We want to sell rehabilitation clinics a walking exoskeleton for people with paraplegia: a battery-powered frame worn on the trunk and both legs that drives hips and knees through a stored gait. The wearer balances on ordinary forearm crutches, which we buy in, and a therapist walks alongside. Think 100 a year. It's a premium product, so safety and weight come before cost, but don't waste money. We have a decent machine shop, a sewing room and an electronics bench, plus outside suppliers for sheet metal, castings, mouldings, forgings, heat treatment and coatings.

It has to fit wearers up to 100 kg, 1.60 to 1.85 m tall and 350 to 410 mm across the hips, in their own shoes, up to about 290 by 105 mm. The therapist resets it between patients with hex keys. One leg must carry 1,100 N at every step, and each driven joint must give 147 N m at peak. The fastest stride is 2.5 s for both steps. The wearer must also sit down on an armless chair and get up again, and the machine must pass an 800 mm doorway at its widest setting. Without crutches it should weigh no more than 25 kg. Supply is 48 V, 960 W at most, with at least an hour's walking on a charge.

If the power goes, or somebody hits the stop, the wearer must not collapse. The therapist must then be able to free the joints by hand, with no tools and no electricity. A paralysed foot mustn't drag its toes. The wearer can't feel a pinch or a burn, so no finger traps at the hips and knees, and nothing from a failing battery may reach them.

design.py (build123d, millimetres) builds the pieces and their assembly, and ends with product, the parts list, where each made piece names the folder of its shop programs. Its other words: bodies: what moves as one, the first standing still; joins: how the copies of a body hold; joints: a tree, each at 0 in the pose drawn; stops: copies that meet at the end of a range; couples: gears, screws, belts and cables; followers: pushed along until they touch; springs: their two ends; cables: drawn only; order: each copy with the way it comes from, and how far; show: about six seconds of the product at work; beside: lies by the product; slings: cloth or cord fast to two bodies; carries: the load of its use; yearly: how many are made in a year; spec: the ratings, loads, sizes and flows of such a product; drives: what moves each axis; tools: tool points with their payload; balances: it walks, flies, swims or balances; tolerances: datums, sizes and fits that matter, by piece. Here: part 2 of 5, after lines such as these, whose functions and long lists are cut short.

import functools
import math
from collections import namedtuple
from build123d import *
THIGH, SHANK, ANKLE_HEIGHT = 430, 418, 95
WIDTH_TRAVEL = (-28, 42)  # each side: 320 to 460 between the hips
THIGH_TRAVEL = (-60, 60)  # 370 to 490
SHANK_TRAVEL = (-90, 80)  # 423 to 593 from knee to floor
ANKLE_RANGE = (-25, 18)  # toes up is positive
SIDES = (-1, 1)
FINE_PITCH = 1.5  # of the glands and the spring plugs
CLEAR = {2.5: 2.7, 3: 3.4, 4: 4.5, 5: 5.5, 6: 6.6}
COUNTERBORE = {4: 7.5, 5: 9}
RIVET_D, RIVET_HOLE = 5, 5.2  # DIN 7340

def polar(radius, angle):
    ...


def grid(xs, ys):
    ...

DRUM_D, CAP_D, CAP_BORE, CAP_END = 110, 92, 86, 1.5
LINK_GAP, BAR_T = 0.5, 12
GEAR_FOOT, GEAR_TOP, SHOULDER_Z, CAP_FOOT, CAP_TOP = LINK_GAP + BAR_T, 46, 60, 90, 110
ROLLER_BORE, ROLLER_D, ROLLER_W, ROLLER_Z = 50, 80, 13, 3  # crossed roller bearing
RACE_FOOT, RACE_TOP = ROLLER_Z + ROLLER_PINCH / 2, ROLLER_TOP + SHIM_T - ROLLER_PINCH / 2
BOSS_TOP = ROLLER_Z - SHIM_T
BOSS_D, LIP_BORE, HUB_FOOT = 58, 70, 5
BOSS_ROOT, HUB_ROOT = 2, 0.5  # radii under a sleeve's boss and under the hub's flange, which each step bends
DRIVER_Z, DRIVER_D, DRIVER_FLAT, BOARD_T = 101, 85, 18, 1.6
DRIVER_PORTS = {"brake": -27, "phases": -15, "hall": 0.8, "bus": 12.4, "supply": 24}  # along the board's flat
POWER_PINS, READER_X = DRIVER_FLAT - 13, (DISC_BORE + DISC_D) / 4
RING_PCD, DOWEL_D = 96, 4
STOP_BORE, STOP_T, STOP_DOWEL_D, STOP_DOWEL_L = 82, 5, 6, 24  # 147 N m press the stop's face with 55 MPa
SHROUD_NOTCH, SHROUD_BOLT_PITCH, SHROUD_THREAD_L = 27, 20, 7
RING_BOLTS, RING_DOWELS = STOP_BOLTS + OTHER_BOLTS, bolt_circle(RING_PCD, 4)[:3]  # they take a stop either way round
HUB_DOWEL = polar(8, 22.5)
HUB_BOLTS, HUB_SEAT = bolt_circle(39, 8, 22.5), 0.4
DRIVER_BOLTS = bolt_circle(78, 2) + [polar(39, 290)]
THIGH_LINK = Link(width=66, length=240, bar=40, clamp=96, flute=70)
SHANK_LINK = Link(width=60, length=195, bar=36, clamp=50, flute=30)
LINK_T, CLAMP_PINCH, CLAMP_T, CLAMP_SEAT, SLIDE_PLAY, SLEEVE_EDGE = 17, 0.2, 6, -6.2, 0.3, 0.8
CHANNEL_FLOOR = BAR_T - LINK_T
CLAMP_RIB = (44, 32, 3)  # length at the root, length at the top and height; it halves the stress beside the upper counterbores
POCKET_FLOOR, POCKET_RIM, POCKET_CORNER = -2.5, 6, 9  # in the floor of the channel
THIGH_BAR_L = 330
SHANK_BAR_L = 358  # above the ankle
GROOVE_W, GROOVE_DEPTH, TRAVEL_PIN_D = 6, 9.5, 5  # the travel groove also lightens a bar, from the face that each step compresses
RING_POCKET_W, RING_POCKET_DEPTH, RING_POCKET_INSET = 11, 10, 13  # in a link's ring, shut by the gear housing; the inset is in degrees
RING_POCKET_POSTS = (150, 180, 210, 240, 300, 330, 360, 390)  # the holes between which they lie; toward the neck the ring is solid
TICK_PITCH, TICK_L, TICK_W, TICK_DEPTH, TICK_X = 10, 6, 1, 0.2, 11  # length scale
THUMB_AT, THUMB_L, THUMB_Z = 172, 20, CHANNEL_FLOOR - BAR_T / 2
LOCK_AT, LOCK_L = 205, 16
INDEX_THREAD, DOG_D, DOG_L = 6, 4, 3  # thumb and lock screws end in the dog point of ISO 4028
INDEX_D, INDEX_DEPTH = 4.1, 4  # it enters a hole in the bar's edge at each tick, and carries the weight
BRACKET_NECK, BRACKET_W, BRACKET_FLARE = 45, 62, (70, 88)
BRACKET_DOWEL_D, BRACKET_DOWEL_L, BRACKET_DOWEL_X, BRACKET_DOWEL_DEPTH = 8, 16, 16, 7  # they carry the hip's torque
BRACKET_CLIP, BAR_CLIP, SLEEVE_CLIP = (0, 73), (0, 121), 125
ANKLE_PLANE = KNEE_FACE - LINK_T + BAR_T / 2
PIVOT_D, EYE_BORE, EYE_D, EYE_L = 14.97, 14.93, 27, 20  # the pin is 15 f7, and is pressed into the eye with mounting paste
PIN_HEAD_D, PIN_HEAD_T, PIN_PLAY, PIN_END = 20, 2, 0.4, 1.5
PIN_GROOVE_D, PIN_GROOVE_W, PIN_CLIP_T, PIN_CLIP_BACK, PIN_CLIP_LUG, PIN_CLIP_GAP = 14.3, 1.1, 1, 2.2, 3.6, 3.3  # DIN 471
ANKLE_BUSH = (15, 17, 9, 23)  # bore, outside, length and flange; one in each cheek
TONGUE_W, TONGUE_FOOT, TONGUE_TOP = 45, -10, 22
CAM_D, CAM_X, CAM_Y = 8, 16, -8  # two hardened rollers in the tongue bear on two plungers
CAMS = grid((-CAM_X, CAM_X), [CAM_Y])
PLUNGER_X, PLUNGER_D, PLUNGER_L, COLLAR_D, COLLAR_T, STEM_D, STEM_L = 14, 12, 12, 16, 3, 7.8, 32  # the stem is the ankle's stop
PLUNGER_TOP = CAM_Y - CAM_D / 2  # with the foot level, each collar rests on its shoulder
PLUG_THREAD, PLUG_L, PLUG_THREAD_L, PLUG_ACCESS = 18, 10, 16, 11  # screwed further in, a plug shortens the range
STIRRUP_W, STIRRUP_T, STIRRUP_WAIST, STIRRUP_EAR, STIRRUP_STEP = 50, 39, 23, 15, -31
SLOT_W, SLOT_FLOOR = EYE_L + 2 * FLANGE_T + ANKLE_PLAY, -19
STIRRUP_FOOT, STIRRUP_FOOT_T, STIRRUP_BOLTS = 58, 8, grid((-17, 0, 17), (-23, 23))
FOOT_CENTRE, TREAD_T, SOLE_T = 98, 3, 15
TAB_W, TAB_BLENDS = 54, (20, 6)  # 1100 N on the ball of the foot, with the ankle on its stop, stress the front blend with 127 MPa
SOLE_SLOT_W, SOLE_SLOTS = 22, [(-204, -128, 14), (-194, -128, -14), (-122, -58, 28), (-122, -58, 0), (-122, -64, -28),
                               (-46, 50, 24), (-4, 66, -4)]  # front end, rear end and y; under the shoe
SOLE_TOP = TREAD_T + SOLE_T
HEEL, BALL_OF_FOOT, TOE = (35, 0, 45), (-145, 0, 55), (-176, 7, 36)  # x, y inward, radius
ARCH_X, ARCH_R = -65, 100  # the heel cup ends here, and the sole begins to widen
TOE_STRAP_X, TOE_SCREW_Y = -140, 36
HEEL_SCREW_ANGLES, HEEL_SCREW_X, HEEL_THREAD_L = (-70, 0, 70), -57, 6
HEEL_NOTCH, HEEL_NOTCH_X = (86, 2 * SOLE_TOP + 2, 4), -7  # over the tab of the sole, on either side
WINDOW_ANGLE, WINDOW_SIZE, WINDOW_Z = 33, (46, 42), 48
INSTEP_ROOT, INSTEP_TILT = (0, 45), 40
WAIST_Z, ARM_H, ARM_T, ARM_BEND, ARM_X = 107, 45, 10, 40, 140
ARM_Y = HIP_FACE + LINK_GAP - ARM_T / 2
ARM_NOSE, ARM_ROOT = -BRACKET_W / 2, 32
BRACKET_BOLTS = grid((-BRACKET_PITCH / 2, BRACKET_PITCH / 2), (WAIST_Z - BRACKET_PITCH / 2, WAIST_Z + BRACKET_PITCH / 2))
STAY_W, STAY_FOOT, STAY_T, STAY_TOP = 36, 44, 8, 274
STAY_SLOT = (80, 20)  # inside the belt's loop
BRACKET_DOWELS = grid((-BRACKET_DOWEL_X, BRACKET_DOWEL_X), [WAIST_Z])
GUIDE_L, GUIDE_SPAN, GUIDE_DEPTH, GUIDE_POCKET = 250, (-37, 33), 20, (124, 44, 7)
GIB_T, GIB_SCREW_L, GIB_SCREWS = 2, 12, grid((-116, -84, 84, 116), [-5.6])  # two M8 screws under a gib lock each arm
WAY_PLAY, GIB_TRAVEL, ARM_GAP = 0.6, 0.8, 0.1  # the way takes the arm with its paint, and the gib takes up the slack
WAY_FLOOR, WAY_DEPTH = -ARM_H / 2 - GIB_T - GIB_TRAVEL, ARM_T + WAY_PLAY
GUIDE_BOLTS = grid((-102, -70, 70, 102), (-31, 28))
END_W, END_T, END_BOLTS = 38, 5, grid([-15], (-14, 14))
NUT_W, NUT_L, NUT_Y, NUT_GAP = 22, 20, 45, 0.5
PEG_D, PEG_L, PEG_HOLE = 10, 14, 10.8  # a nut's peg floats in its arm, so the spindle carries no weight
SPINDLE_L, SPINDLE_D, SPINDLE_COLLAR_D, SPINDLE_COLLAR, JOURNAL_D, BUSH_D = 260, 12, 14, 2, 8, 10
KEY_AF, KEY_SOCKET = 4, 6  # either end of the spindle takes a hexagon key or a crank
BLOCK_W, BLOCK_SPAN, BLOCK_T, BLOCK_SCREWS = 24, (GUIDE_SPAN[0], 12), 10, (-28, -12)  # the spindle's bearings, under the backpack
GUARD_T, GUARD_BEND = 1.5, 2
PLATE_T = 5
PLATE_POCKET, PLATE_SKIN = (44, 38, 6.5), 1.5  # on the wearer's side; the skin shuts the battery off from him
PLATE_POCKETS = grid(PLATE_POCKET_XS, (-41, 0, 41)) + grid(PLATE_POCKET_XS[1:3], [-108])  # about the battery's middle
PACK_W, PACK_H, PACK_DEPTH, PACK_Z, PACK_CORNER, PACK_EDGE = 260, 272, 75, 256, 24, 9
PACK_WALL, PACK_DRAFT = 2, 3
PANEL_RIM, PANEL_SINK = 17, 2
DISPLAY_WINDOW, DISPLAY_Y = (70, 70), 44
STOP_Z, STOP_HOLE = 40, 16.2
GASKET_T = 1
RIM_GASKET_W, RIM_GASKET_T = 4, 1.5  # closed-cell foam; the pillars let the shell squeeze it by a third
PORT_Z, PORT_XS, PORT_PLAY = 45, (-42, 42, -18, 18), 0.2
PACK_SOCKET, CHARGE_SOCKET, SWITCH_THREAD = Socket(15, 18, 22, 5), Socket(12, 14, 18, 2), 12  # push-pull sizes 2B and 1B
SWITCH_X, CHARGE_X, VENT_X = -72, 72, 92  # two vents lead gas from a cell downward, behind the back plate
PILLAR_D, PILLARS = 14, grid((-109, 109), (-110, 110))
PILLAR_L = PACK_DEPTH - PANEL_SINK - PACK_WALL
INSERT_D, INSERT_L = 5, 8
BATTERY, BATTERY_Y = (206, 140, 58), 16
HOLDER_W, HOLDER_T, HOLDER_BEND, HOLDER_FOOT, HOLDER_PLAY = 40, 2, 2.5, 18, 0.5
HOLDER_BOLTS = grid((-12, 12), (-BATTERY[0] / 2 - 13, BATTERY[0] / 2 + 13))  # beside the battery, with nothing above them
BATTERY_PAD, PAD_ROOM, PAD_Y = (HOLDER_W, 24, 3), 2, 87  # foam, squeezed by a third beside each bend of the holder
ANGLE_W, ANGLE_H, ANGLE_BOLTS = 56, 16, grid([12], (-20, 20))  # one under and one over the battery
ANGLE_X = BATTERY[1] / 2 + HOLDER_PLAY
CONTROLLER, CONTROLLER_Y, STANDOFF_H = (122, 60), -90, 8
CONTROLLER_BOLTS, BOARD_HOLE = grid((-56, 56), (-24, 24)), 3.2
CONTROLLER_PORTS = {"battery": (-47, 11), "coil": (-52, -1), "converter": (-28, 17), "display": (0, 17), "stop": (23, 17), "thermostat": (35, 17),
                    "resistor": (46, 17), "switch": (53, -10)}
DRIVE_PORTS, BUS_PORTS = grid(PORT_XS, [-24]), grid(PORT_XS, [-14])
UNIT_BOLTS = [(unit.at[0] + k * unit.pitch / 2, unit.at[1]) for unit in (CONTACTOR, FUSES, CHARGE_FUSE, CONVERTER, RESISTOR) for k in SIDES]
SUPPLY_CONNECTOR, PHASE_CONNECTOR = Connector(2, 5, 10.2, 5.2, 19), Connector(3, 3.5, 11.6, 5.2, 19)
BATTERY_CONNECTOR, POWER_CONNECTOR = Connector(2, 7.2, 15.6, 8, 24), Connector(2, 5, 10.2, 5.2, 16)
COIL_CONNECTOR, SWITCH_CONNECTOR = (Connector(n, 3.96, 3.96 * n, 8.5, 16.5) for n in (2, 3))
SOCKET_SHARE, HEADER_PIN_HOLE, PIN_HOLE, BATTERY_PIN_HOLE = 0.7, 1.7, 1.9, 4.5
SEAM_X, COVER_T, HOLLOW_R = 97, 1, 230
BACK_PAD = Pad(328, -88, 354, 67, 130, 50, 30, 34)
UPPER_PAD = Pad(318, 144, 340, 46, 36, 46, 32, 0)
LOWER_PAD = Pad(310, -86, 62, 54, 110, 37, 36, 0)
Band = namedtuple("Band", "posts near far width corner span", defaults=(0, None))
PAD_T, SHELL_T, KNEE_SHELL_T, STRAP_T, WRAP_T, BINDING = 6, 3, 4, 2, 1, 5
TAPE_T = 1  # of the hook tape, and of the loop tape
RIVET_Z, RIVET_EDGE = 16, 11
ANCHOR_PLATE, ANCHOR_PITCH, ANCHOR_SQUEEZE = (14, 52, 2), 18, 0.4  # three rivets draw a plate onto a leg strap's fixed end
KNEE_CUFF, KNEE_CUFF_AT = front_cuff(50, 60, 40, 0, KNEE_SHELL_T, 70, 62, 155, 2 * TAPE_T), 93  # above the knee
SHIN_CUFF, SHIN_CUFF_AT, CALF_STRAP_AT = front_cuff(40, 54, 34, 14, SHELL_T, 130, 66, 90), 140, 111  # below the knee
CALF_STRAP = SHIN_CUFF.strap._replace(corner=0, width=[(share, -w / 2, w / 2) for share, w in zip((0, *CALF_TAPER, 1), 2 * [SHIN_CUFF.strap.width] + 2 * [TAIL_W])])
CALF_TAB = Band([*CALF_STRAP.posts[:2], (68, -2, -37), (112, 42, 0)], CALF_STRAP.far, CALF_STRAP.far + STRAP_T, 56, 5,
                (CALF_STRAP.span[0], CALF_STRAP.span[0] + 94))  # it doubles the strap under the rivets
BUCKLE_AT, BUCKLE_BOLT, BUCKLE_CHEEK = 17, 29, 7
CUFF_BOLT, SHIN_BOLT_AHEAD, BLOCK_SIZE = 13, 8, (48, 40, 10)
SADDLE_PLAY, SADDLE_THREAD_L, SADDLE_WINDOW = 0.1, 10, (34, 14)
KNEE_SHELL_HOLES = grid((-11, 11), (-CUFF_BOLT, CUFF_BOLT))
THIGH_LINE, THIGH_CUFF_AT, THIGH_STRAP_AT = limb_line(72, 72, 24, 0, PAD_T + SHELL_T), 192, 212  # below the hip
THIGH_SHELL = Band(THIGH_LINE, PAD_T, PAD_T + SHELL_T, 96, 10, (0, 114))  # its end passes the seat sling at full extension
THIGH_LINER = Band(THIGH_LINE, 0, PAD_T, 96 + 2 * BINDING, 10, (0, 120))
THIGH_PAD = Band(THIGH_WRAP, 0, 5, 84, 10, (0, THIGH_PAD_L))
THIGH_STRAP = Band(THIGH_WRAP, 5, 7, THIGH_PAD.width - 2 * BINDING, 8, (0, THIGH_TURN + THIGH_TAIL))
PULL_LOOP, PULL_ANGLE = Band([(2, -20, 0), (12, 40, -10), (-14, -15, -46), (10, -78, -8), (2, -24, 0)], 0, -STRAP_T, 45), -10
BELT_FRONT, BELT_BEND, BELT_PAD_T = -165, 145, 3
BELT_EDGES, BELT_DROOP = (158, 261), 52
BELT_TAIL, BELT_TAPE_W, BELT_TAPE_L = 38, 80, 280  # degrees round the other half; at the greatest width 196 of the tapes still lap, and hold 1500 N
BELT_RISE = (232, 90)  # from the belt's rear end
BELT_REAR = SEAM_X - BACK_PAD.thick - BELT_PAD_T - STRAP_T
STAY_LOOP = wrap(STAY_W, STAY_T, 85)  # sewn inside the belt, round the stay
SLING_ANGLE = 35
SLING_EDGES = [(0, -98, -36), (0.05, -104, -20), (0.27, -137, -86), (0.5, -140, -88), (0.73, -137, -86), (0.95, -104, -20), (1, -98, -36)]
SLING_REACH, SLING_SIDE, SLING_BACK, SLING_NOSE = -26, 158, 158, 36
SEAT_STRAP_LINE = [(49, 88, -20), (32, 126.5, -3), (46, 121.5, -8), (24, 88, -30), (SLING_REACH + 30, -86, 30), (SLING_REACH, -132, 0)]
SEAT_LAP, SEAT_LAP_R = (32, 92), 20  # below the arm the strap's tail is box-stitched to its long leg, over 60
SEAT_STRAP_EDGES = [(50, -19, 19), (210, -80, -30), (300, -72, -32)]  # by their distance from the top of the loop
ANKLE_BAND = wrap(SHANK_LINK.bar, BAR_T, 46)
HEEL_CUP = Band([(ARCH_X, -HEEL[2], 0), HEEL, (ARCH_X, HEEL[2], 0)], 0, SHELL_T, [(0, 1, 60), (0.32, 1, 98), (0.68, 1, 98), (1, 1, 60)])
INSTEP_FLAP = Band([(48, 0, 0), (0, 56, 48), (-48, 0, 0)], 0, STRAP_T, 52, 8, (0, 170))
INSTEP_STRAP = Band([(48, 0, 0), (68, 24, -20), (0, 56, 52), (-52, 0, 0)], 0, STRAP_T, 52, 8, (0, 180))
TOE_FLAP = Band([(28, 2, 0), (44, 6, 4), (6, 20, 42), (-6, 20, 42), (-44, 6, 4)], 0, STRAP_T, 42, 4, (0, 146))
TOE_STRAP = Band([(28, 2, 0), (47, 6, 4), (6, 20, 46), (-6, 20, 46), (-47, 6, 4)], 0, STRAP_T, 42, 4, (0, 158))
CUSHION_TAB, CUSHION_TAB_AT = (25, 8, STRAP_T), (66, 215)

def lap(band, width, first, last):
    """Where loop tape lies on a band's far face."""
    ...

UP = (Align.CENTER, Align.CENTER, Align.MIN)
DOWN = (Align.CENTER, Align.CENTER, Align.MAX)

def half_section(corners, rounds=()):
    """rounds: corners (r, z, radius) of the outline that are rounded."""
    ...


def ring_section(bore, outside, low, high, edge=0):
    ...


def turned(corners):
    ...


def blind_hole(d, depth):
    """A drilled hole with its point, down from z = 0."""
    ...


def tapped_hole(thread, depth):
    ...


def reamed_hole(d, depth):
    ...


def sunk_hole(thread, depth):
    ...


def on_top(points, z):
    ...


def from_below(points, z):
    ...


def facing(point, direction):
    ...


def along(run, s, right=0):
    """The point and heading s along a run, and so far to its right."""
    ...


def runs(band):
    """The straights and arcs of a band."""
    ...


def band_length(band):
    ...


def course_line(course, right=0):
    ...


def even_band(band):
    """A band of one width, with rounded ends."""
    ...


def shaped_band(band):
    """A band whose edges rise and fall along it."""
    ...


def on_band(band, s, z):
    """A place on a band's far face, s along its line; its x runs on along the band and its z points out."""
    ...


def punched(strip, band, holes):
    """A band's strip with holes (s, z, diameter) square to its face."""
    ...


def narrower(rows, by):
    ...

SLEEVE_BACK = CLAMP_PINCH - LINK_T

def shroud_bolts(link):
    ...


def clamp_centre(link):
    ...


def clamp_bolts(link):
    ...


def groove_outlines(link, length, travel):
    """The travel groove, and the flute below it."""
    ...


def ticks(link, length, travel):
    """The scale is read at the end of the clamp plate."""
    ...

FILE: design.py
def index_holes(link, length, travel, screw_at):
    """Their mouths, in both edges of a bar."""
    return [facing((side * link.bar / 2, length - screw_at + k, LINK_GAP + BAR_T / 2), (side, 0, 0))
            for side in SIDES for k in range(travel[0], travel[1] + 1, TICK_PITCH)]


THIGH_SLIDE, SHANK_SLIDE = (THIGH_LINK, THIGH, THIGH_TRAVEL), (SHANK_LINK, SHANK, SHANK_TRAVEL)
THIGH_INDEX, SHANK_INDEX = index_holes(*THIGH_SLIDE, LOCK_AT), index_holes(*SHANK_SLIDE, THUMB_AT)
SADDLE_THREADS = [facing((side * THIGH_LINK.bar / 2, KNEE_CUFF_AT + k * CUFF_BOLT, LINK_GAP + BAR_T / 2), (side, 0, 0)) for side in SIDES for k in SIDES]


def slide_marks(slide):
    """The travel groove, the flute and the scale of a bar, on its face at z = LINK_GAP."""
    with BuildPart() as marks:
        extrude(groove_outlines(*slide), amount=GROOVE_DEPTH)
        with BuildSketch(Plane.XY.offset(LINK_GAP)):
            with Locations(*ticks(*slide)):
                SlotOverall(TICK_L, TICK_W)
        extrude(amount=TICK_DEPTH)
    return marks.part


def ring_pockets():
    with BuildSketch(Plane.XY.offset(GEAR_FOOT)) as pockets:
        for first, last in zip(RING_POCKET_POSTS, RING_POCKET_POSTS[1:]):
            with BuildLine(mode=Mode.PRIVATE):
                arc = CenterArc((0, 0), (DRUM_D + ROLLER_D) / 4, first + RING_POCKET_INSET, last - first - 2 * RING_POCKET_INSET)
            SlotArc(arc, RING_POCKET_W)
    return pockets.sketch


def ring_link(outline):
    """A plate whose ring is centred on the output bearing and clamps its outer race."""
    with BuildPart() as link:
        extrude(outline, amount=BAR_T)
        with Locations((0, 0, GEAR_FOOT)):
            CounterBoreHole(LIP_BORE / 2, ROLLER_D / 2 + 0.01, GEAR_FOOT - RACE_FOOT)
            Cone(ROLLER_D / 2 - 0.5, ROLLER_D / 2 + 0.5, 1, align=DOWN, mode=Mode.SUBTRACT)
        extrude(ring_pockets(), amount=RING_POCKET_DEPTH, dir=(0, 0, -1), mode=Mode.SUBTRACT)
        with Locations(*from_below(RING_BOLTS, LINK_GAP)):
            add(sunk_hole(5, BAR_T), mode=Mode.SUBTRACT)
        with Locations(*RING_DOWELS):
            Hole(STOP_DOWEL_D / 2 + 0.05)
    return link.part


def hip_bracket_outline():
    neck, head, top = BRACKET_NECK / 2, BRACKET_W / 2, WAIST_Z + ARM_H / 2
    with BuildSketch(Plane.XY.offset(LINK_GAP)) as outline:
        Circle(DRUM_D / 2)
        side = [(neck, 0), (neck, BRACKET_FLARE[0]), (head, BRACKET_FLARE[1]), (head, top)]
        Polygon(*side, *[(-x, y) for x, y in side[::-1]], align=None)
        fillet(outline.vertices().filter_by_position(Axis.Y, 1, top - 1), 15)
        fillet(outline.vertices().group_by(Axis.Y)[-1], 5)
    return outline.sketch


def thigh_bar_outline():
    with BuildSketch(Plane.XY.offset(LINK_GAP)) as outline:
        Circle(DRUM_D / 2)
        Rectangle(THIGH_LINK.bar, THIGH_BAR_L, align=(Align.CENTER, Align.MIN))
        fillet(outline.vertices().filter_by_position(Axis.Y, 1, DRUM_D), 30)
        fillet(outline.vertices().group_by(Axis.Y)[-1], 5)
    return outline.sketch


def make_hip_bracket():
    with BuildPart() as bracket:
        add(ring_link(hip_bracket_outline()))
        with Locations(*BRACKET_BOLTS):
            Hole(CLEAR[6] / 2)
        with Locations(*from_below(BRACKET_DOWELS, LINK_GAP)):
            add(reamed_hole(BRACKET_DOWEL_D + 0.03, BRACKET_DOWEL_DEPTH), mode=Mode.SUBTRACT)
    return bracket.part


def make_thigh_bar():
    """Each step bends it about its weak axis, so its holes lie in its edges, on the neutral plane."""
    with BuildPart() as bar:
        add(ring_link(thigh_bar_outline()))
        add(slide_marks(THIGH_SLIDE), mode=Mode.SUBTRACT)
        with Locations(*THIGH_INDEX):
            add(blind_hole(INDEX_D, INDEX_DEPTH), mode=Mode.SUBTRACT)
        with Locations(*SADDLE_THREADS):
            add(tapped_hole(5, SADDLE_THREAD_L), mode=Mode.SUBTRACT)
    return bar.part


def shank_bar_outline():
    side = [(CAM_X + CAM_D / 2, TONGUE_FOOT), (TONGUE_W / 2, TONGUE_FOOT + 4), (TONGUE_W / 2, 0), (SHANK_LINK.bar / 2, TONGUE_TOP), (SHANK_LINK.bar / 2, SHANK_BAR_L)]
    with BuildSketch(Plane.XY.offset(LINK_GAP)) as outline:
        Polygon(*side, *[(-x, y) for x, y in side[::-1]], align=None)
        Circle(EYE_D / 2)
        fillet([outline.vertices().sort_by_distance((k * PIVOT_D / 2, TONGUE_FOOT))[0] for k in SIDES], 3.5)
        fillet(outline.vertices().filter_by_position(Axis.Y, -1, TONGUE_TOP), 20)
        fillet(outline.vertices().group_by(Axis.Y)[-1], 5)
    return outline.sketch


def make_shank_bar():
    """Its end is the tongue of the ankle, with the seats of the pin and of both rollers."""
    with BuildPart() as bar:
        extrude(shank_bar_outline(), amount=BAR_T)
        with Locations((0, 0, LINK_GAP + BAR_T / 2)):
            Cylinder(EYE_D / 2, EYE_L)
        add(slide_marks(SHANK_SLIDE), mode=Mode.SUBTRACT)
        with Locations(*SHANK_INDEX):
            add(blind_hole(INDEX_D, INDEX_DEPTH), mode=Mode.SUBTRACT)
        Hole(EYE_BORE / 2)
        chamfer(bar.edges().filter_by(GeomType.CIRCLE).filter_by(lambda edge: abs(edge.radius - EYE_BORE / 2) < 0.01), 0.3)
        with Locations(*CAMS):
            Hole(CAM_D / 2 - 0.01)
    return bar.part


def sleeve_outline(link):
    with BuildSketch() as outline:
        Circle(link.width / 2)
        Rectangle(link.width, link.length, align=(Align.CENTER, Align.MAX))
        fillet(outline.vertices().group_by(Axis.Y)[0], 4)
    return outline.sketch


def sleeve_pocket(link):
    top, low = -BOSS_D / 2 - POCKET_RIM, link.clamp - link.length + POCKET_RIM
    with BuildSketch(Plane.XY.offset(POCKET_FLOOR)) as outline:
        with Locations((0, (top + low) / 2)):
            RectangleRounded(link.bar - 2 * POCKET_RIM, top - low, POCKET_CORNER)
    return outline.sketch


SLEEVE_BOSS = [(0, -1), (LIP_BORE / 2, -1), (LIP_BORE / 2, 0), (BOSS_D / 2, 0), (BOSS_D / 2, BOSS_TOP, 0.2), (ROLLER_BORE / 2 - 0.02, BOSS_TOP),
               (ROLLER_BORE / 2 - 0.02, HUB_FOOT, 0.4), (0, HUB_FOOT)]


def sleeve_boss(link):
    """Its root blends into the sleeve's face, as far as that face reaches."""
    with BuildPart() as boss:
        revolve(half_section(SLEEVE_BOSS, [(BOSS_D / 2, 0, BOSS_ROOT)]), Axis.Z)
        with BuildSketch():
            add(sleeve_outline(link))
            offset(amount=-SLEEVE_EDGE)
        extrude(amount=HUB_FOOT, mode=Mode.INTERSECT)
    return boss.part


def sleeve_rib(link):
    """On the face that each step pulls, between the clamp's upper counterbores."""
    root, top, high = CLAMP_RIB
    row = max(y for x, y in clamp_bolts(link)) - clamp_centre(link)
    with BuildPart() as rib:
        with BuildSketch(Plane.YZ):
            Polygon((row - root / 2, 0), (row + root / 2, 0), (row + top / 2, high), (row - top / 2, high), align=None)
        extrude(amount=link.bar / 2, both=True)
    return rib.part


def sleeve(link):
    """A channel for the sliding bar, with a boss that is centred in the output bearing and clamps its inner race."""
    with BuildPart() as channel:
        extrude(sleeve_outline(link), amount=SLEEVE_BACK)
        chamfer(channel.edges().group_by(Axis.Z)[-1], SLEEVE_EDGE)
        add(sleeve_boss(link))
        add(sleeve_rib(link))
        with Locations((0, 0, CHANNEL_FLOOR)):
            Box(link.bar + SLIDE_PLAY, 3 * link.length, LINK_T, align=DOWN, mode=Mode.SUBTRACT)
        extrude(sleeve_pocket(link), amount=-LINK_T, mode=Mode.SUBTRACT)
        with Locations(*from_below(HUB_BOLTS, -LINK_T)):
            CounterBoreHole(CLEAR[5] / 2, COUNTERBORE[5] / 2, LINK_T + HUB_SEAT)
        with Locations(HUB_DOWEL):
            Hole(DOWEL_D / 2 + 0.05)
        with Locations(*[(x, y - clamp_centre(link)) for x, y in clamp_bolts(link)]):
            CounterBoreHole(CLEAR[5] / 2, COUNTERBORE[5] / 2, -CLAMP_SEAT)
        with Locations(*from_below(shroud_bolts(link), SLEEVE_BACK)):
            add(tapped_hole(3, SHROUD_THREAD_L), mode=Mode.SUBTRACT)
    return channel.part


def make_thigh_sleeve():
    with BuildPart() as link:
        add(sleeve(THIGH_LINK))
        with Locations(*[facing((k * THIGH_LINK.width / 2, -SLEEVE_CLIP, THUMB_Z), (k, 0, 0)) for k in SIDES]):
            Cylinder(4 / 2, 15, align=DOWN, mode=Mode.SUBTRACT)
        with Locations(*[facing((k * THIGH_LINK.width / 2, -LOCK_AT, THUMB_Z), (k, 0, 0)) for k in SIDES]):
            Cylinder(INDEX_THREAD / 2, 15, align=DOWN, mode=Mode.SUBTRACT)
    return link.part


def make_shank_sleeve():
    with BuildPart() as link:
        add(sleeve(SHANK_LINK))
        with Locations(*[facing((k * SHANK_LINK.width / 2, -THUMB_AT, THUMB_Z), (k, 0, 0)) for k in SIDES]):
            Cylinder(INDEX_THREAD / 2, 15, align=DOWN, mode=Mode.SUBTRACT)
    return link.part


def clamp_outline(link):
    with BuildSketch() as outline:
        RectangleRounded(link.width, link.clamp, 4)
    return outline.sketch


def clamp_plate(link, ahead):
    with BuildPart() as plate:
        extrude(clamp_outline(link), amount=CLAMP_T)
        with Locations(*clamp_bolts(link), *cuff_holes(ahead, 0)):
            Hole(5 / 2)
        Hole(TRAVEL_PIN_D / 2 - 0.01)
    return plate.part


def make_thigh_clamp():
    return clamp_plate(THIGH_LINK, 0)


def make_shank_clamp():
    return clamp_plate(SHANK_LINK, SHIN_BOLT_AHEAD)


def saddle_window():
    with BuildSketch() as window:
        SlotOverall(*SADDLE_WINDOW)
    return window.sketch


def make_cuff_block():
    """A saddle over the thigh bar, screwed to its edges."""
    width, length, thick = BLOCK_SIZE
    with BuildPart() as block:
        with Locations((0, 0, -thick)):
            Box(width, length, thick + BAR_T, align=UP)
        Box(THIGH_LINK.bar + SADDLE_PLAY, length, BAR_T, align=UP, mode=Mode.SUBTRACT)
        extrude(saddle_window(), amount=-thick, mode=Mode.SUBTRACT)
        with Locations(*KNEE_SHELL_HOLES):
            Hole(5 / 2)
        with Locations(*[facing((0, k * CUFF_BOLT, BAR_T / 2), (1, 0, 0)) for k in SIDES]):
            Hole(CLEAR[5] / 2)
    return block.part


# ================================================================ ankle and foot
def plunger_top(end, toes_up):
    """The height of the front (end -1) or rear (end 1) plunger's face."""
    return min(PLUNGER_TOP, Vector(end * CAM_X, CAM_Y).rotate(Axis.Z, toes_up).Y - CAM_D / 2)


def spring_top(end, toes_up):
    return plunger_top(end, toes_up) - PLUNGER_L - COLLAR_T


def plug_top(end):
    return spring_top(end, ANKLE_RANGE[end < 0]) - STEM_L


STIRRUP_DROP = ANKLE_HEIGHT - SOLE_TOP
DUCT_TOP = PLUNGER_TOP - PLUNGER_L
ANKLE_PLUNGER = [(0, -PLUNGER_L - COLLAR_T - STEM_L), (STEM_D / 2, -PLUNGER_L - COLLAR_T - STEM_L, 0.3), (STEM_D / 2, -PLUNGER_L - COLLAR_T),
                 (COLLAR_D / 2, -PLUNGER_L - COLLAR_T, 0.3), (COLLAR_D / 2, -PLUNGER_L, 0.3), (PLUNGER_D / 2 - 0.025, -PLUNGER_L),
                 (PLUNGER_D / 2 - 0.025, 0, 0.3), (0, 0)]
PIN_SEAT = STIRRUP_T / 2 + PIN_PLAY
PIN_GROOVES = (-PIN_SEAT, PIN_SEAT)  # the grinding wheel's run-out, and the circlip's groove
ANKLE_PIN = [(0, -PIN_SEAT - PIN_HEAD_T), (PIN_HEAD_D / 2, -PIN_SEAT - PIN_HEAD_T, 0.5), (PIN_HEAD_D / 2, -PIN_SEAT), (PIVOT_D / 2, -PIN_SEAT),
             (PIVOT_D / 2, PIN_SEAT + PIN_GROOVE_W + PIN_END, 0.4), (0, PIN_SEAT + PIN_GROOVE_W + PIN_END)]


def stirrup_outline():
    with BuildSketch() as outline:
        with BuildLine():
            Polyline((-STIRRUP_W / 2, TONGUE_FOOT), (-STIRRUP_W / 2, -STIRRUP_DROP), (STIRRUP_W / 2, -STIRRUP_DROP), (STIRRUP_W / 2, TONGUE_FOOT))
            add(course_line(runs(Band([(STIRRUP_W / 2, TONGUE_FOOT, 0), (0, 0, STIRRUP_EAR), (-STIRRUP_W / 2, TONGUE_FOOT, 0)], 0, 0, 0))))
        make_face()
    return outline.sketch

def make_stirrup():
    """A fork on a foot, with a duct for each spring."""
    with BuildPart() as stirrup:
        extrude(stirrup_outline(), amount=STIRRUP_FOOT / 2, both=True)
        with BuildSketch(Plane.ZY):
            side = [(STIRRUP_FOOT / 2, -STIRRUP_DROP), (STIRRUP_FOOT / 2, STIRRUP_FOOT_T - STIRRUP_DROP), (STIRRUP_WAIST / 2, STIRRUP_FOOT_T - STIRRUP_DROP),
                    (STIRRUP_WAIST / 2, STIRRUP_STEP), (STIRRUP_T / 2, STIRRUP_STEP), (STIRRUP_T / 2, STIRRUP_W)]
            Polygon(*side, *[(-z, y) for z, y in side[::-1]], align=None)
        extrude(amount=STIRRUP_W, both=True, mode=Mode.INTERSECT)
        with Locations((0, SLOT_FLOOR, 0)):
            Box(STIRRUP_W, STIRRUP_W, SLOT_W, align=(Align.CENTER, Align.MIN, Align.CENTER), mode=Mode.SUBTRACT)
        Hole(ANKLE_BUSH[1] / 2)
        with Locations(*[facing((k * PLUNGER_X, -STIRRUP_DROP, 0), (0, 1, 0)) for k in SIDES]):
            Cylinder(PLUG_THREAD / 2, PLUG_THREAD_L, align=UP, mode=Mode.SUBTRACT)
            Cylinder((PLUG_THREAD - FINE_PITCH) / 2, STIRRUP_DROP + DUCT_TOP, align=UP, mode=Mode.SUBTRACT)
            Cylinder(PLUNGER_D / 2, STIRRUP_DROP, align=UP, mode=Mode.SUBTRACT)
        with Locations(*[facing((x, -STIRRUP_DROP, z), (0, 1, 0)) for x, z in STIRRUP_BOLTS]):
            Cylinder(CLEAR[5] / 2, STIRRUP_FOOT_T, align=UP, mode=Mode.SUBTRACT)
    return stirrup.part


def make_ankle_pin():
    """Pressed into the eye; its head lies toward the shoe, and a circlip keeps its outer end."""
    with BuildPart() as pin:
        revolve(half_section(ANKLE_PIN), Axis.Z)
        for low in PIN_GROOVES:
            revolve(half_section(ring_section(PIN_GROOVE_D, PIN_HEAD_D, low, low + PIN_GROOVE_W)), Axis.Z, mode=Mode.SUBTRACT)
    return pin.part


def make_ankle_plunger():
    return turned(ANKLE_PLUNGER)


SOLE_TAB = ANKLE_PLANE - FOOT_CENTRE + STIRRUP_FOOT / 2
SOLE_BOLTS = [(x, FOOT_CENTRE - ANKLE_PLANE - z) for x, z in STIRRUP_BOLTS]
TOE_BOLTS = grid((TOE_STRAP_X - 11, TOE_STRAP_X + 11), (-TOE_SCREW_Y, TOE_SCREW_Y))
HEEL_STATIONS = [HEEL_SCREW_X - ARCH_X, *[band_length(HEEL_CUP) / 2 + HEEL[2] * math.radians(angle) for angle in HEEL_SCREW_ANGLES],
                 band_length(HEEL_CUP) - HEEL_SCREW_X + ARCH_X]
HEEL_HOLES = [(s, TREAD_T + SOLE_T / 2, CLEAR[3]) for s in HEEL_STATIONS]
HEEL_BOLTS = [on_band(HEEL_CUP._replace(far=0), s, 0) for s in HEEL_STATIONS]
STRAP_RIVETS = [(RIVET_EDGE, k * RIVET_Z, RIVET_HOLE) for k in SIDES]
INSTEP_RIVETS = [Vector(INSTEP_ROOT) + Vector(z, s).rotate(Axis.Z, INSTEP_TILT) for s, z, d in STRAP_RIVETS]
HEEL_RIVETS = [(s, spot.Y, RIVET_HOLE) for spot in INSTEP_RIVETS for s in (spot.X - ARCH_X, band_length(HEEL_CUP) - spot.X + ARCH_X)]


def sole_outline():
    """A left sole; turned over it is a right one. A key reaches the spring plugs through the holes in its tab."""
    inner, outer = ((ARCH_X, k * (HEEL[2] + ARCH_R), -ARCH_R) for k in (1, -1))
    rim = runs(Band([HEEL, inner, BALL_OF_FOOT, TOE, BALL_OF_FOOT, outer, HEEL, inner], 0, 0, 0))[:-1]
    with BuildSketch() as outline:
        make_face(course_line(rim).edges())
        RectangleRounded(TAB_W, SOLE_TAB + 1, 4, align=(Align.CENTER, Align.MAX))
        for k, radius in zip(SIDES, TAB_BLENDS):
            fillet(outline.vertices().sort_by_distance((k * TAB_W / 2, -HEEL[2]))[0], radius)
        with Locations(*grid((-PLUNGER_X, PLUNGER_X), [FOOT_CENTRE - ANKLE_PLANE])):
            Circle(PLUG_ACCESS / 2, mode=Mode.SUBTRACT)
    return outline.sketch


def slotted_sole():
    with BuildSketch() as outline:
        add(sole_outline())
        for front, rear, y in SOLE_SLOTS:
            with Locations(((front + rear) / 2, y)):
                SlotOverall(rear - front, SOLE_SLOT_W, mode=Mode.SUBTRACT)
    return outline.sketch


def make_sole_plate():
    with BuildPart() as sole:
        extrude(slotted_sole(), amount=SOLE_T / 2, both=True)
        with Locations(*SOLE_BOLTS):
            Hole(5 / 2)
        with Locations(*TOE_BOLTS):
            Hole(4 / 2)
        with Locations(*HEEL_BOLTS):
            add(tapped_hole(3, HEEL_THREAD_L), mode=Mode.SUBTRACT)
    return sole.part


def make_tread():
    with BuildPart() as tread:
        extrude(sole_outline(), amount=TREAD_T / 2, both=True)
    return tread.part


def make_heel_cup():
    with BuildPart() as cup:
        add(punched(shaped_band(HEEL_CUP), HEEL_CUP, HEEL_HOLES + HEEL_RIVETS))
        with BuildSketch(Plane.XZ):
            with Locations((HEEL_NOTCH_X, 0)):
                RectangleRounded(*HEEL_NOTCH)
        extrude(amount=2 * HEEL[2], both=True, mode=Mode.SUBTRACT)
        for side in SIDES:
            way = Vector(*polar(1, side * (90 - WINDOW_ANGLE)))
            for reach in (0.7, 1.3):
                with BuildSketch(Plane(Vector(HEEL[0], 0, WINDOW_Z) + way * HEEL[2] * reach, x_dir=(0, 0, 1), z_dir=way)):
                    Ellipse(WINDOW_SIZE[1] / 2, WINDOW_SIZE[0] / 2 * reach)
            loft(ruled=True, mode=Mode.SUBTRACT)
    return cup.part


def make_instep_strap():
    return punched(even_band(INSTEP_STRAP), INSTEP_STRAP, STRAP_RIVETS)


def make_instep_flap():
    return punched(even_band(INSTEP_FLAP), INSTEP_FLAP, STRAP_RIVETS)


def pierced_band(band, holes, thread=5):
    """A band with screw holes (x, z) through the flat that lies on y = 0."""
    with BuildPart() as strip:
        add(even_band(band))
        with BuildSketch(Plane.XZ):
            with Locations(*holes):
                Circle(CLEAR[thread] / 2)
        extrude(amount=band.near - band.far, mode=Mode.SUBTRACT)
    return strip.part


TOE_STRAP_HOLES = [(y, x - TOE_STRAP_X) for x, y in TOE_BOLTS if y > 0]


def make_toe_strap():
    return pierced_band(TOE_STRAP, TOE_STRAP_HOLES, 4)


def make_toe_flap():
    return pierced_band(TOE_FLAP, TOE_STRAP_HOLES, 4)


def make_ankle_band():
    return even_band(ANKLE_BAND)


# ================================================================ cuffs; turned over, a left one fits the right leg
def cuff_holes(ahead, offset):
    return grid([-ahead], sorted({side * offset + k * CUFF_BOLT for side in SIDES for k in SIDES}))


THIGH_SHELL_HOLES = cuff_holes(0, clamp_centre(THIGH_LINK) - THIGH_CUFF_AT)
SHIN_SHELL_HOLES = cuff_holes(SHIN_BOLT_AHEAD, clamp_centre(SHANK_LINK) - SHIN_CUFF_AT)
CALF_LEVELS = [k * (SHIN_CUFF_AT - CALF_STRAP_AT) for k in SIDES]
BUCKLE_BOLTS = grid([0], (-BUCKLE_BOLT, BUCKLE_BOLT))
BUCKLE_HOLES = sorted({(BUCKLE_AT, level + y, CLEAR[4]) for level in CALF_LEVELS for x, y in BUCKLE_BOLTS})
ANCHOR_HOLES = grid([0], (-ANCHOR_PITCH, 0, ANCHOR_PITCH))
ANCHOR_RIVETS = [(RIVET_EDGE, y, RIVET_HOLE) for x, y in ANCHOR_HOLES]


def shell_rivets(cuff, levels):
    """The holes that take the strap's fixed end, at the end of a shell."""
    return [(band_length(cuff.shell) - s, level + z, d) for level in levels for s, z, d in ANCHOR_RIVETS]


KNEE_RIVETS, SHIN_RIVETS = shell_rivets(KNEE_CUFF, [0]), shell_rivets(SHIN_CUFF, CALF_LEVELS)


def make_thigh_shell():
    return pierced_band(THIGH_SHELL, THIGH_SHELL_HOLES)


def make_knee_shell():
    return punched(pierced_band(KNEE_CUFF.shell, KNEE_SHELL_HOLES), KNEE_CUFF.shell, KNEE_RIVETS)


def make_shin_shell():
    return punched(pierced_band(SHIN_CUFF.shell, SHIN_SHELL_HOLES), SHIN_CUFF.shell, SHIN_RIVETS + BUCKLE_HOLES)


def make_thigh_liner():
    return even_band(THIGH_LINER)


def make_knee_liner():
    return even_band(KNEE_CUFF.liner)


def make_shin_liner():
    return even_band(SHIN_CUFF.liner)


def make_thigh_strap():
    return even_band(THIGH_STRAP)


def make_knee_strap():
    return punched(even_band(KNEE_CUFF.strap), KNEE_CUFF.strap, ANCHOR_RIVETS)


def make_calf_strap():
    return punched(shaped_band(CALF_STRAP), CALF_STRAP, ANCHOR_RIVETS)


def make_calf_tab():
    return punched(even_band(CALF_TAB), CALF_TAB, ANCHOR_RIVETS)


def make_strap_plate():
    with BuildPart() as plate:
        add(block(*ANCHOR_PLATE, 4))
        with Locations(*ANCHOR_HOLES):
            Hole(RIVET_HOLE / 2)
    return plate.part


def make_thigh_strap_pad():
    return even_band(THIGH_PAD)


def make_knee_strap_pad():
    return even_band(KNEE_CUFF.cushion)


def make_calf_strap_pad():
    return even_band(SHIN_CUFF.cushion)


def make_pull_loop():
    return even_band(PULL_LOOP)


# ================================================================ waist
def guide_pocket():
    with BuildSketch(Plane.XY.offset(-GUIDE_DEPTH)) as pocket:
        RectangleRounded(*GUIDE_POCKET[:2], 11)
    return pocket.sketch


GIB_HOLES = [facing((x, GUIDE_SPAN[0], z), (0, -1, 0)) for x, z in GIB_SCREWS]


def make_waist_guide():
    lower = (Align.CENTER, Align.MIN, Align.MAX)
    with BuildPart() as guide:
        with Locations((0, GUIDE_SPAN[0])):
            Box(GUIDE_L, GUIDE_SPAN[1] - GUIDE_SPAN[0], GUIDE_DEPTH, align=lower)
        with Locations((0, WAY_FLOOR)):
            Box(GUIDE_L, ARM_H / 2 - WAY_FLOOR, WAY_DEPTH, align=lower, mode=Mode.SUBTRACT)
        extrude(guide_pocket(), amount=GUIDE_POCKET[2], mode=Mode.SUBTRACT)
        with Locations(*GUIDE_BOLTS):
            add(tapped_hole(5, 12.5), mode=Mode.SUBTRACT)
        with Locations(*[facing((k * GUIDE_L / 2, y, z), (k, 0, 0)) for k in SIDES for z, y in END_BOLTS]):
            add(tapped_hole(4, 9), mode=Mode.SUBTRACT)
        with Locations(*GIB_HOLES):
            Cylinder(8 / 2, WAY_FLOOR - GUIDE_SPAN[0], align=DOWN, mode=Mode.SUBTRACT)
    return guide.part


def make_waist_gib():
    with BuildPart() as gib:
        Box(ARM_T, GUIDE_L - 0.6, GIB_T, align=DOWN)
    return gib.part


def guide_end_outline():
    with BuildSketch() as outline:
        Rectangle(END_W, -2 * GUIDE_SPAN[0], align=(Align.MAX, Align.CENTER))
        fillet(outline.vertices().group_by(Axis.X)[0], 20)
        Rectangle(WAY_DEPTH + SLIDE_PLAY, ARM_H + 2 * GIB_TRAVEL, align=(Align.MAX, Align.CENTER), mode=Mode.SUBTRACT)
    return outline.sketch


def make_guide_end():
    """Keeps the gib in its way."""
    with BuildPart() as end:
        extrude(guide_end_outline(), amount=END_T)
        with Locations(*END_BOLTS):
            Hole(CLEAR[4] / 2)
    return end.part


SPINDLE_SEAT = (NUT_GAP + NUT_W / 2, 0)
SPINDLE_SHOULDER, SPINDLE_RELIEF_D, SPINDLE_RELIEF = SPINDLE_L / 2 - BLOCK_T - 0.1, 9.4, 4
SPINDLE_HALF = [(SPINDLE_COLLAR_D / 2, SPINDLE_COLLAR), (SPINDLE_D / 2, SPINDLE_COLLAR), (SPINDLE_D / 2, SPINDLE_SHOULDER, 0.7),
                (JOURNAL_D / 2 - 0.025, SPINDLE_SHOULDER), (JOURNAL_D / 2 - 0.025, SPINDLE_L / 2, 0.5), (0, SPINDLE_L / 2)]
WIDTH_SPINDLE = [(r, -z, *edge) for r, z, *edge in SPINDLE_HALF[::-1]] + SPINDLE_HALF
BLOCK_HOLES = [facing((BLOCK_W, y, 0), (1, 0, 0)) for y in BLOCK_SCREWS]
BLOCK_Y = (SPINDLE_L - BLOCK_T) / 2


def make_width_spindle():
    """M12 with a left-hand thread on its -z half and a right-hand one on the other."""
    with BuildPart() as spindle:
        revolve(half_section(WIDTH_SPINDLE), Axis.Z)
        for low in (-SPINDLE_COLLAR - SPINDLE_RELIEF, SPINDLE_COLLAR):
            revolve(half_section(ring_section(SPINDLE_RELIEF_D, SPINDLE_COLLAR_D, low, low + SPINDLE_RELIEF)), Axis.Z, mode=Mode.SUBTRACT)
        ends = on_top([(0, 0)], SPINDLE_L / 2) + from_below([(0, 0)], -SPINDLE_L / 2)
        with Locations(*ends):
            add(blind_hole(KEY_AF, KEY_SOCKET + 2), mode=Mode.SUBTRACT)
        with BuildSketch(*ends):
            RegularPolygon(KEY_AF / 2 + 0.03, 6, major_radius=False)
        extrude(amount=-KEY_SOCKET, mode=Mode.SUBTRACT)
    return spindle.part


def spindle_block_outline():
    with BuildSketch() as outline:
        with Locations((0, BLOCK_SPAN[0])):
            Rectangle(BLOCK_W, BLOCK_SPAN[1] - BLOCK_SPAN[0], align=(Align.MIN, Align.MIN))
        fillet(outline.vertices().sort_by_distance((BLOCK_W, BLOCK_SPAN[0]))[0], GUARD_BEND + 1)
    return outline.sketch


def make_spindle_block():
    with BuildPart() as bearing:
        extrude(spindle_block_outline(), amount=BLOCK_T / 2, both=True)
        with Locations(SPINDLE_SEAT):
            Hole(BUSH_D / 2)
        with Locations(*BLOCK_HOLES):
            Hole(CLEAR[4] / 2)
    return bearing.part


def make_spindle_guard():
    x, y = BLOCK_W + GUARD_T / 2, BLOCK_SPAN[0] - SLIDE_PLAY - GUARD_T / 2
    with BuildPart() as guard:
        with BuildSketch():
            with BuildLine():
                FilletPolyline((x, BLOCK_SPAN[1]), (x, y), (0, y), radius=GUARD_BEND + GUARD_T / 2)
            trace(line_width=GUARD_T)
        extrude(amount=SPINDLE_L / 2, both=True)
        with Locations((0, 0, -BLOCK_Y), (0, 0, BLOCK_Y)), Locations(*BLOCK_HOLES):
            Hole(CLEAR[4] / 2)
    return guard.part


def width_nut():
    with BuildPart() as nut:
        Box(NUT_W, NUT_W, NUT_L)
        Hole(SPINDLE_D / 2)
        with Locations(facing((-NUT_W / 2, 0, 0), (-1, 0, 0))):
            add(turned([(0, 0), (PEG_D / 2, 0), (PEG_D / 2, PEG_L, 0.5), (0, PEG_L)]))
    return nut.part


def make_left_width_nut():
    return width_nut()


def make_right_width_nut():
    return width_nut()


def waist_arm_outline():
    half = ARM_T / 2
    with BuildSketch() as plan:
        Polygon((ARM_NOSE, -ARM_Y - half), (ARM_X + half, -ARM_Y - half), (ARM_X + half, -ARM_ROOT), (ARM_X - half, -ARM_ROOT),
                (ARM_X - half, half - ARM_Y), (ARM_NOSE, half - ARM_Y), align=None)
        fillet(plan.vertices().sort_by_distance((ARM_X - half, half - ARM_Y))[0], ARM_BEND - half)
        fillet(plan.vertices().sort_by_distance((ARM_X + half, -ARM_Y - half))[0], ARM_BEND + half)
    return plan.sketch


def make_waist_arm():
    """The left arm; turned over it is the right one."""
    with BuildPart() as arm:
        extrude(waist_arm_outline(), amount=ARM_H / 2, both=True)
        with Locations(*[facing((x, -ARM_Y, z - WAIST_Z), (0, 1, 0)) for x, z in BRACKET_BOLTS]):
            Cylinder(CLEAR[6] / 2, ARM_T, mode=Mode.SUBTRACT)
        with Locations(*[facing((x, -ARM_Y, z - WAIST_Z), (0, 1, 0)) for x, z in BRACKET_DOWELS]):
            Cylinder(BRACKET_DOWEL_D / 2 - 0.01, ARM_T, mode=Mode.SUBTRACT)
        with Locations(facing((ARM_X, -NUT_Y, 0), (1, 0, 0))):
            Cylinder(PEG_HOLE / 2, ARM_T, mode=Mode.SUBTRACT)
    return arm.part


def stay_outline():
    with BuildSketch() as outline:
        with Locations((0, WAIST_Z)):
            RectangleRounded(STAY_FOOT, ARM_H, 3)
        with Locations((0, (STAY_TOP + WAIST_Z - STAY_W / 2) / 2)):
            SlotOverall(STAY_TOP - WAIST_Z + STAY_W / 2, STAY_W, rotation=90)
        with Locations((0, sum(BELT_EDGES) / 2)):
            SlotOverall(*STAY_SLOT, rotation=90, mode=Mode.SUBTRACT)
    return outline.sketch


def make_belt_stay():
    with BuildPart() as stay:
        extrude(stay_outline(), amount=STAY_T)
        with Locations(*BRACKET_BOLTS):
            Hole(6 / 2)
    return stay.part


# ================================================================ belt, seat sling and cushion
def belt(side):
    """Knitted pad and outer webbing of one half of the trunk belt; the right half laps over the left, from one front corner to the other."""
    thick, y = BELT_PAD_T + STRAP_T, ARM_Y - ARM_T / 2 + WRAP_T
    layer, rear = thick + 2 * TAPE_T, BELT_REAR
    own, other = (Vector(BELT_FRONT + BELT_BEND - layer * (k > 0), k * (y - BELT_BEND)) for k in (side, -side))
    radius = BELT_BEND + side * layer
    tip = other + Vector(-radius, -side * 2 * BINDING).rotate(Axis.Z, side * BELT_TAIL)
    posts = [(tip.X, tip.Y, 0), (other.X, other.Y, -side * radius), (own.X, own.Y, -side * BELT_BEND),
             (rear - thick, side * (y - thick), -side * thick), (rear, side * 140, 0)]
    low, high = BELT_EDGES
    length = band_length(Band(posts, 0, 0, 0))

    def rows(span):
        return [(0, low - BELT_DROOP, high - BELT_DROOP), (1 - BELT_RISE[0] / span, low - BELT_DROOP, high - BELT_DROOP),
                (1 - BELT_RISE[1] / span, low, high), (1, low, high)]

    return (Band(posts, 0, -side * BELT_PAD_T, rows(length)),
            Band(posts, -side * BELT_PAD_T, -side * thick, narrower(rows(length - BINDING), BINDING), 0, (BINDING, length)))


BELT_LAP, BELT_HOOKS = (lap(band, BELT_TAPE_W, 3 * BINDING, 3 * BINDING + BELT_TAPE_L) for band in (belt(-1)[1], belt(1)[0]._replace(far=0)))


def make_left_belt_pad():
    return shaped_band(belt(-1)[0])


def make_right_belt_pad():
    return shaped_band(belt(1)[0])


def make_left_belt():
    return shaped_band(belt(-1)[1])


def make_right_belt():
    return shaped_band(belt(1)[1])


def make_stay_loop():
    return even_band(STAY_LOOP)


ARM_CORNER = (ARM_X - ARM_BEND, ARM_BEND - ARM_Y)


def seat_sling():
    """Knitted pad and outer webbing of the sling under the seat; the seat straps are stitched through both, on its slanted flats."""
    thick, first, second = BELT_PAD_T + STRAP_T, 40, 20
    nx, ny = polar(1, SLING_ANGLE - 90)
    reach = SLING_REACH + STRAP_T + nx * ARM_CORNER[0] + ny * ARM_CORNER[1]
    half = [(SLING_NOSE, -SLING_SIDE, 0), ((reach - first - ny * (first - SLING_SIDE)) / nx, first - SLING_SIDE, first),
            (SLING_BACK - second, (reach - second - nx * (SLING_BACK - second)) / ny, second)]
    posts = half + [(x, -y, r) for x, y, r in half[::-1]]
    return Band(posts, 0, BELT_PAD_T, SLING_EDGES), Band(posts, BELT_PAD_T, thick, narrower(SLING_EDGES, BINDING))


def make_seat_sling_pad():
    return shaped_band(seat_sling()[0])


def make_seat_sling():
    return shaped_band(seat_sling()[1])


def seat_strap(side):
    """A closed loop round the waist arm and the cables; the tail's edges follow those of the long leg."""
    leg = runs(Band(SEAT_STRAP_LINE[3:5], 0, 0, 0))[0]
    posts = [(*along(leg, SEAT_LAP[1], 0.05)[:2], 0), (*along(leg, SEAT_LAP[0], SEAT_LAP_R + 0.05)[:2], SEAT_LAP_R), *SEAT_STRAP_LINE]
    lengths = [run.length for run in runs(Band(posts, 0, 0, 0))]
    top = (sum(lengths[:-3]) + SEAT_LAP[1]) / 2
    rows = sorted(((top + k * s) / sum(lengths), *sorted((-side * low, -side * high))) for s, low, high in SEAT_STRAP_EDGES for k in SIDES)
    return Band(posts, 0, -STRAP_T, rows)


def make_left_seat_strap():
    return shaped_band(seat_strap(-1))


def make_right_seat_strap():
    return shaped_band(seat_strap(1))


def pad_outline(pad, grow):
    with BuildSketch() as outline:
        with Locations((0, (pad.bottom + pad.top) / 2)):
            Rectangle(pad.width + 2 * grow, pad.top - pad.bottom + 2 * grow)
        fillet(outline.vertices().group_by(Axis.Y)[0], pad.lower_corner + grow)
        fillet(outline.vertices().group_by(Axis.Y)[-1], pad.upper_corner + grow)
    return outline.sketch


@functools.cache
def pillow(pad, grow=0):
    """A pad that stands on its seam, with all its other faces moved out by grow."""
    with BuildPart() as body:
        extrude(pad_outline(pad, grow), amount=pad.thick + grow)
        fillet(body.edges().group_by(Axis.Z)[-1], pad.edge + grow)
        if pad.hollow:
            with Locations((0, 0, pad.thick - pad.hollow + HOLLOW_R)):
                Cylinder(HOLLOW_R - grow, 3 * pad.top, rotation=(90, 0, 0), mode=Mode.SUBTRACT)
    return body.part


def pad_cover(pad):
    with BuildPart() as cover:
        add(pillow(pad))
        add(pillow(pad, -COVER_T), mode=Mode.SUBTRACT)
    return cover.part


def make_back_foam():
    return pillow(BACK_PAD, -COVER_T)


def make_upper_foam():
    return pillow(UPPER_PAD, -COVER_T)


def make_lower_foam():
    return pillow(LOWER_PAD, -COVER_T)


def make_back_cover():
    return pad_cover(BACK_PAD)


def make_upper_cover():
    return pad_cover(UPPER_PAD)


def make_lower_cover():
    return pad_cover(LOWER_PAD)


def make_cushion_tab():
    return block(*CUSHION_TAB, 2)


# ================================================================ backpack
PLATE_GUIDE_BOLTS = [(x, y + WAIST_Z - PACK_Z) for x, y in GUIDE_BOLTS]
PLATE_BLOCK_BOLTS = grid((-BLOCK_Y, BLOCK_Y), [y + WAIST_Z - PACK_Z for y in BLOCK_SCREWS])
PLATE_HOLDER_BOLTS = [(y, x + BATTERY_Y) for x, y in HOLDER_BOLTS] + [(y, k * (ANGLE_X + x) + BATTERY_Y) for k in SIDES for x, y in ANGLE_BOLTS]
PLATE_BOARD_BOLTS = [(x, y + CONTROLLER_Y) for x, y in CONTROLLER_BOLTS]


def back_plate_outline():
    with BuildSketch() as outline:
        RectangleRounded(PACK_W, PACK_H, PACK_CORNER)
        with Locations((0, WAIST_Z - PACK_Z + BLOCK_SPAN[0])):
            RectangleRounded(PACK_W, PACK_H / 2, 4, align=(Align.CENTER, Align.MIN))
        with Locations(*PLATE_GUIDE_BOLTS):
            Circle(CLEAR[5] / 2, mode=Mode.SUBTRACT)
        with Locations(*[(k * (NUT_Y + sum(WIDTH_TRAVEL) / 2), WAIST_Z - PACK_Z) for k in SIDES]):  # their ends stop the nuts' pegs
            SlotOverall(WIDTH_TRAVEL[1] - WIDTH_TRAVEL[0] + PEG_D, PEG_HOLE, mode=Mode.SUBTRACT)
    return outline.sketch


def plate_pockets():
    with BuildSketch(Plane.XY.offset(-PLATE_SKIN)) as pockets:
        with Locations((0, BATTERY_Y)), Locations(*PLATE_POCKETS):
            RectangleRounded(*PLATE_POCKET)
    return pockets.sketch


def make_back_plate():
    """Closes the waist guide, and is the floor and heat spreader of the backpack."""
    with BuildPart() as plate:
        extrude(back_plate_outline(), amount=-PLATE_T)
        extrude(plate_pockets(), amount=-PLATE_T, mode=Mode.SUBTRACT)
        with Locations(*PLATE_HOLDER_BOLTS, *PLATE_BOARD_BOLTS, *UNIT_BOLTS):
            Hole(3 / 2)
        with Locations(*PLATE_BLOCK_BOLTS):
            Hole(4 / 2)
        with Locations(*from_below(PILLARS, -PLATE_T)):
            add(sunk_hole(4, PLATE_T), mode=Mode.SUBTRACT)
    return plate.part


def pack_body(inset):
    """The backpack's outer form, or with inset the room inside its wall."""
    top, slope = PACK_DEPTH - inset, math.tan(math.radians(PACK_DRAFT))
    with BuildPart() as body:
        for z in (0, top):
            less = inset + z * slope
            with BuildSketch(Plane.XY.offset(z)):
                RectangleRounded(PACK_W - 2 * less, PACK_H - 2 * less, PACK_CORNER - less)
        loft(ruled=True)
        fillet(body.edges().group_by(Axis.Z)[-1], PACK_EDGE - inset)
        for z, rim in ((top, PANEL_RIM - 2 * PANEL_SINK + 1), (top - PANEL_SINK, PANEL_RIM + 1)):
            less = rim - inset / 4
            with BuildSketch(Plane.XY.offset(z)):
                RectangleRounded(PACK_W - 2 * less, PACK_H - 2 * less, PACK_CORNER - less)
        loft(ruled=True, mode=Mode.SUBTRACT)
    return body.part


def on_pack_wall(x, z, way):
    """A place on the outside of the top (way 1) or bottom (way -1) wall, its z pointing out."""
    out, rise = polar(1, PACK_DRAFT)
    return Location(Plane((x, way * (PACK_H / 2 - z * rise / out), z), x_dir=(1, 0, 0), z_dir=(0, way * out, rise)))


STOP_SEAT, SWITCH_SEAT, CHARGE_SEAT = on_pack_wall(0, STOP_Z, 1), on_pack_wall(SWITCH_X, PORT_Z, -1), on_pack_wall(CHARGE_X, PORT_Z, -1)
PORT_SEATS, VENT_SEATS = ([on_pack_wall(x, PORT_Z, -1) for x in xs] for xs in (PORT_XS, (-VENT_X, VENT_X)))


def make_pack_shell():
    with BuildPart() as shell:
        add(pack_body(0))
        add(pack_body(PACK_WALL), mode=Mode.SUBTRACT)
        split(bisect_by=Plane.XY.offset(GASKET_T))
        with BuildSketch(Plane.XY.offset(PACK_DEPTH)):
            with Locations((0, DISPLAY_Y)):
                RectangleRounded(*DISPLAY_WINDOW, 3.5)
        extrude(amount=-10, mode=Mode.SUBTRACT)
        with Locations(STOP_SEAT):
            Cylinder(STOP_HOLE / 2, 4 * PACK_WALL, mode=Mode.SUBTRACT)
        with Locations(*PORT_SEATS):
            Cylinder((PACK_SOCKET.thread + PORT_PLAY) / 2, 4 * PACK_WALL, mode=Mode.SUBTRACT)
        with Locations(SWITCH_SEAT, CHARGE_SEAT, *VENT_SEATS):
            Cylinder((SWITCH_THREAD + PORT_PLAY) / 2, 4 * PACK_WALL, mode=Mode.SUBTRACT)
    return shell.part

def make_rim_gasket():
    with BuildPart() as gasket:
        with BuildSketch():
            RectangleRounded(PACK_W, PACK_H, PACK_CORNER)
            RectangleRounded(PACK_W - 2 * RIM_GASKET_W, PACK_H - 2 * RIM_GASKET_W, PACK_CORNER - RIM_GASKET_W, mode=Mode.SUBTRACT)
        extrude(amount=RIM_GASKET_T)
    return gasket.part


def make_shell_pillar():
    with BuildPart() as pillar:
        Cylinder(PILLAR_D / 2, PILLAR_L, align=DOWN)
        add(blind_hole(INSERT_D, INSERT_L + 2), mode=Mode.SUBTRACT)
    return pillar.part


def make_controller_board():
    with BuildPart() as board:
        Box(*CONTROLLER, BOARD_T, align=UP)
        with Locations(*CONTROLLER_BOLTS):
            Hole(BOARD_HOLE / 2)
        with Locations(*DRIVE_PORTS, CONTROLLER_PORTS["resistor"]), Locations(*grid(poles(POWER_CONNECTOR), [0])):
            Hole(PIN_HOLE / 2)
        for port, kind in (("coil", COIL_CONNECTOR), ("switch", SWITCH_CONNECTOR)):
            with Locations(CONTROLLER_PORTS[port]), Locations(*grid(poles(kind), [0])):
                Hole(HEADER_PIN_HOLE / 2)
        with Locations(CONTROLLER_PORTS["battery"]), Locations(*grid(poles(BATTERY_CONNECTOR), [0])):
            Hole(BATTERY_PIN_HOLE / 2)
    return board.part


def make_driver_board():
    with BuildPart() as board:
        Cylinder(DRIVER_D / 2, BOARD_T, align=UP)
        split(bisect_by=Plane.XZ.offset(-DRIVER_FLAT))
        with Locations(*DRIVER_BOLTS):
            Hole(CLEAR[2.5] / 2)
        for port, kind in (("supply", SUPPLY_CONNECTOR), ("phases", PHASE_CONNECTOR)):
            with Locations((DRIVER_PORTS[port], POWER_PINS)), Locations(*grid(poles(kind), [0])):
                Hole(PIN_HOLE / 2)
    return board.part


def make_battery_holder():
    wall, top = BATTERY[0] / 2 + HOLDER_PLAY + HOLDER_T / 2, BATTERY[2] + PAD_ROOM + HOLDER_T / 2
    with BuildPart() as holder:
        with BuildSketch(Plane.YZ):
            with BuildLine():
                side = [(wall + HOLDER_FOOT, HOLDER_T / 2), (wall, HOLDER_T / 2), (wall, top)]
                FilletPolyline(*side, *[(-y, z) for y, z in side[::-1]], radius=HOLDER_BEND + HOLDER_T / 2)
            trace(line_width=HOLDER_T)
        extrude(amount=HOLDER_W / 2, both=True)
        with Locations(*HOLDER_BOLTS):
            Hole(CLEAR[3] / 2)
    return holder.part


def make_battery_angle():
    with BuildPart() as angle:
        with BuildSketch(Plane.XZ):
            with BuildLine():
                FilletPolyline((HOLDER_FOOT, HOLDER_T / 2), (HOLDER_T / 2, HOLDER_T / 2), (HOLDER_T / 2, ANGLE_H), radius=HOLDER_BEND + HOLDER_T / 2)
            trace(line_width=HOLDER_T)
        extrude(amount=ANGLE_W / 2, both=True)
        with Locations(*ANGLE_BOLTS):
            Hole(CLEAR[3] / 2)
    return angle.part


def make_battery_pad():
    return block(*BATTERY_PAD, 3)
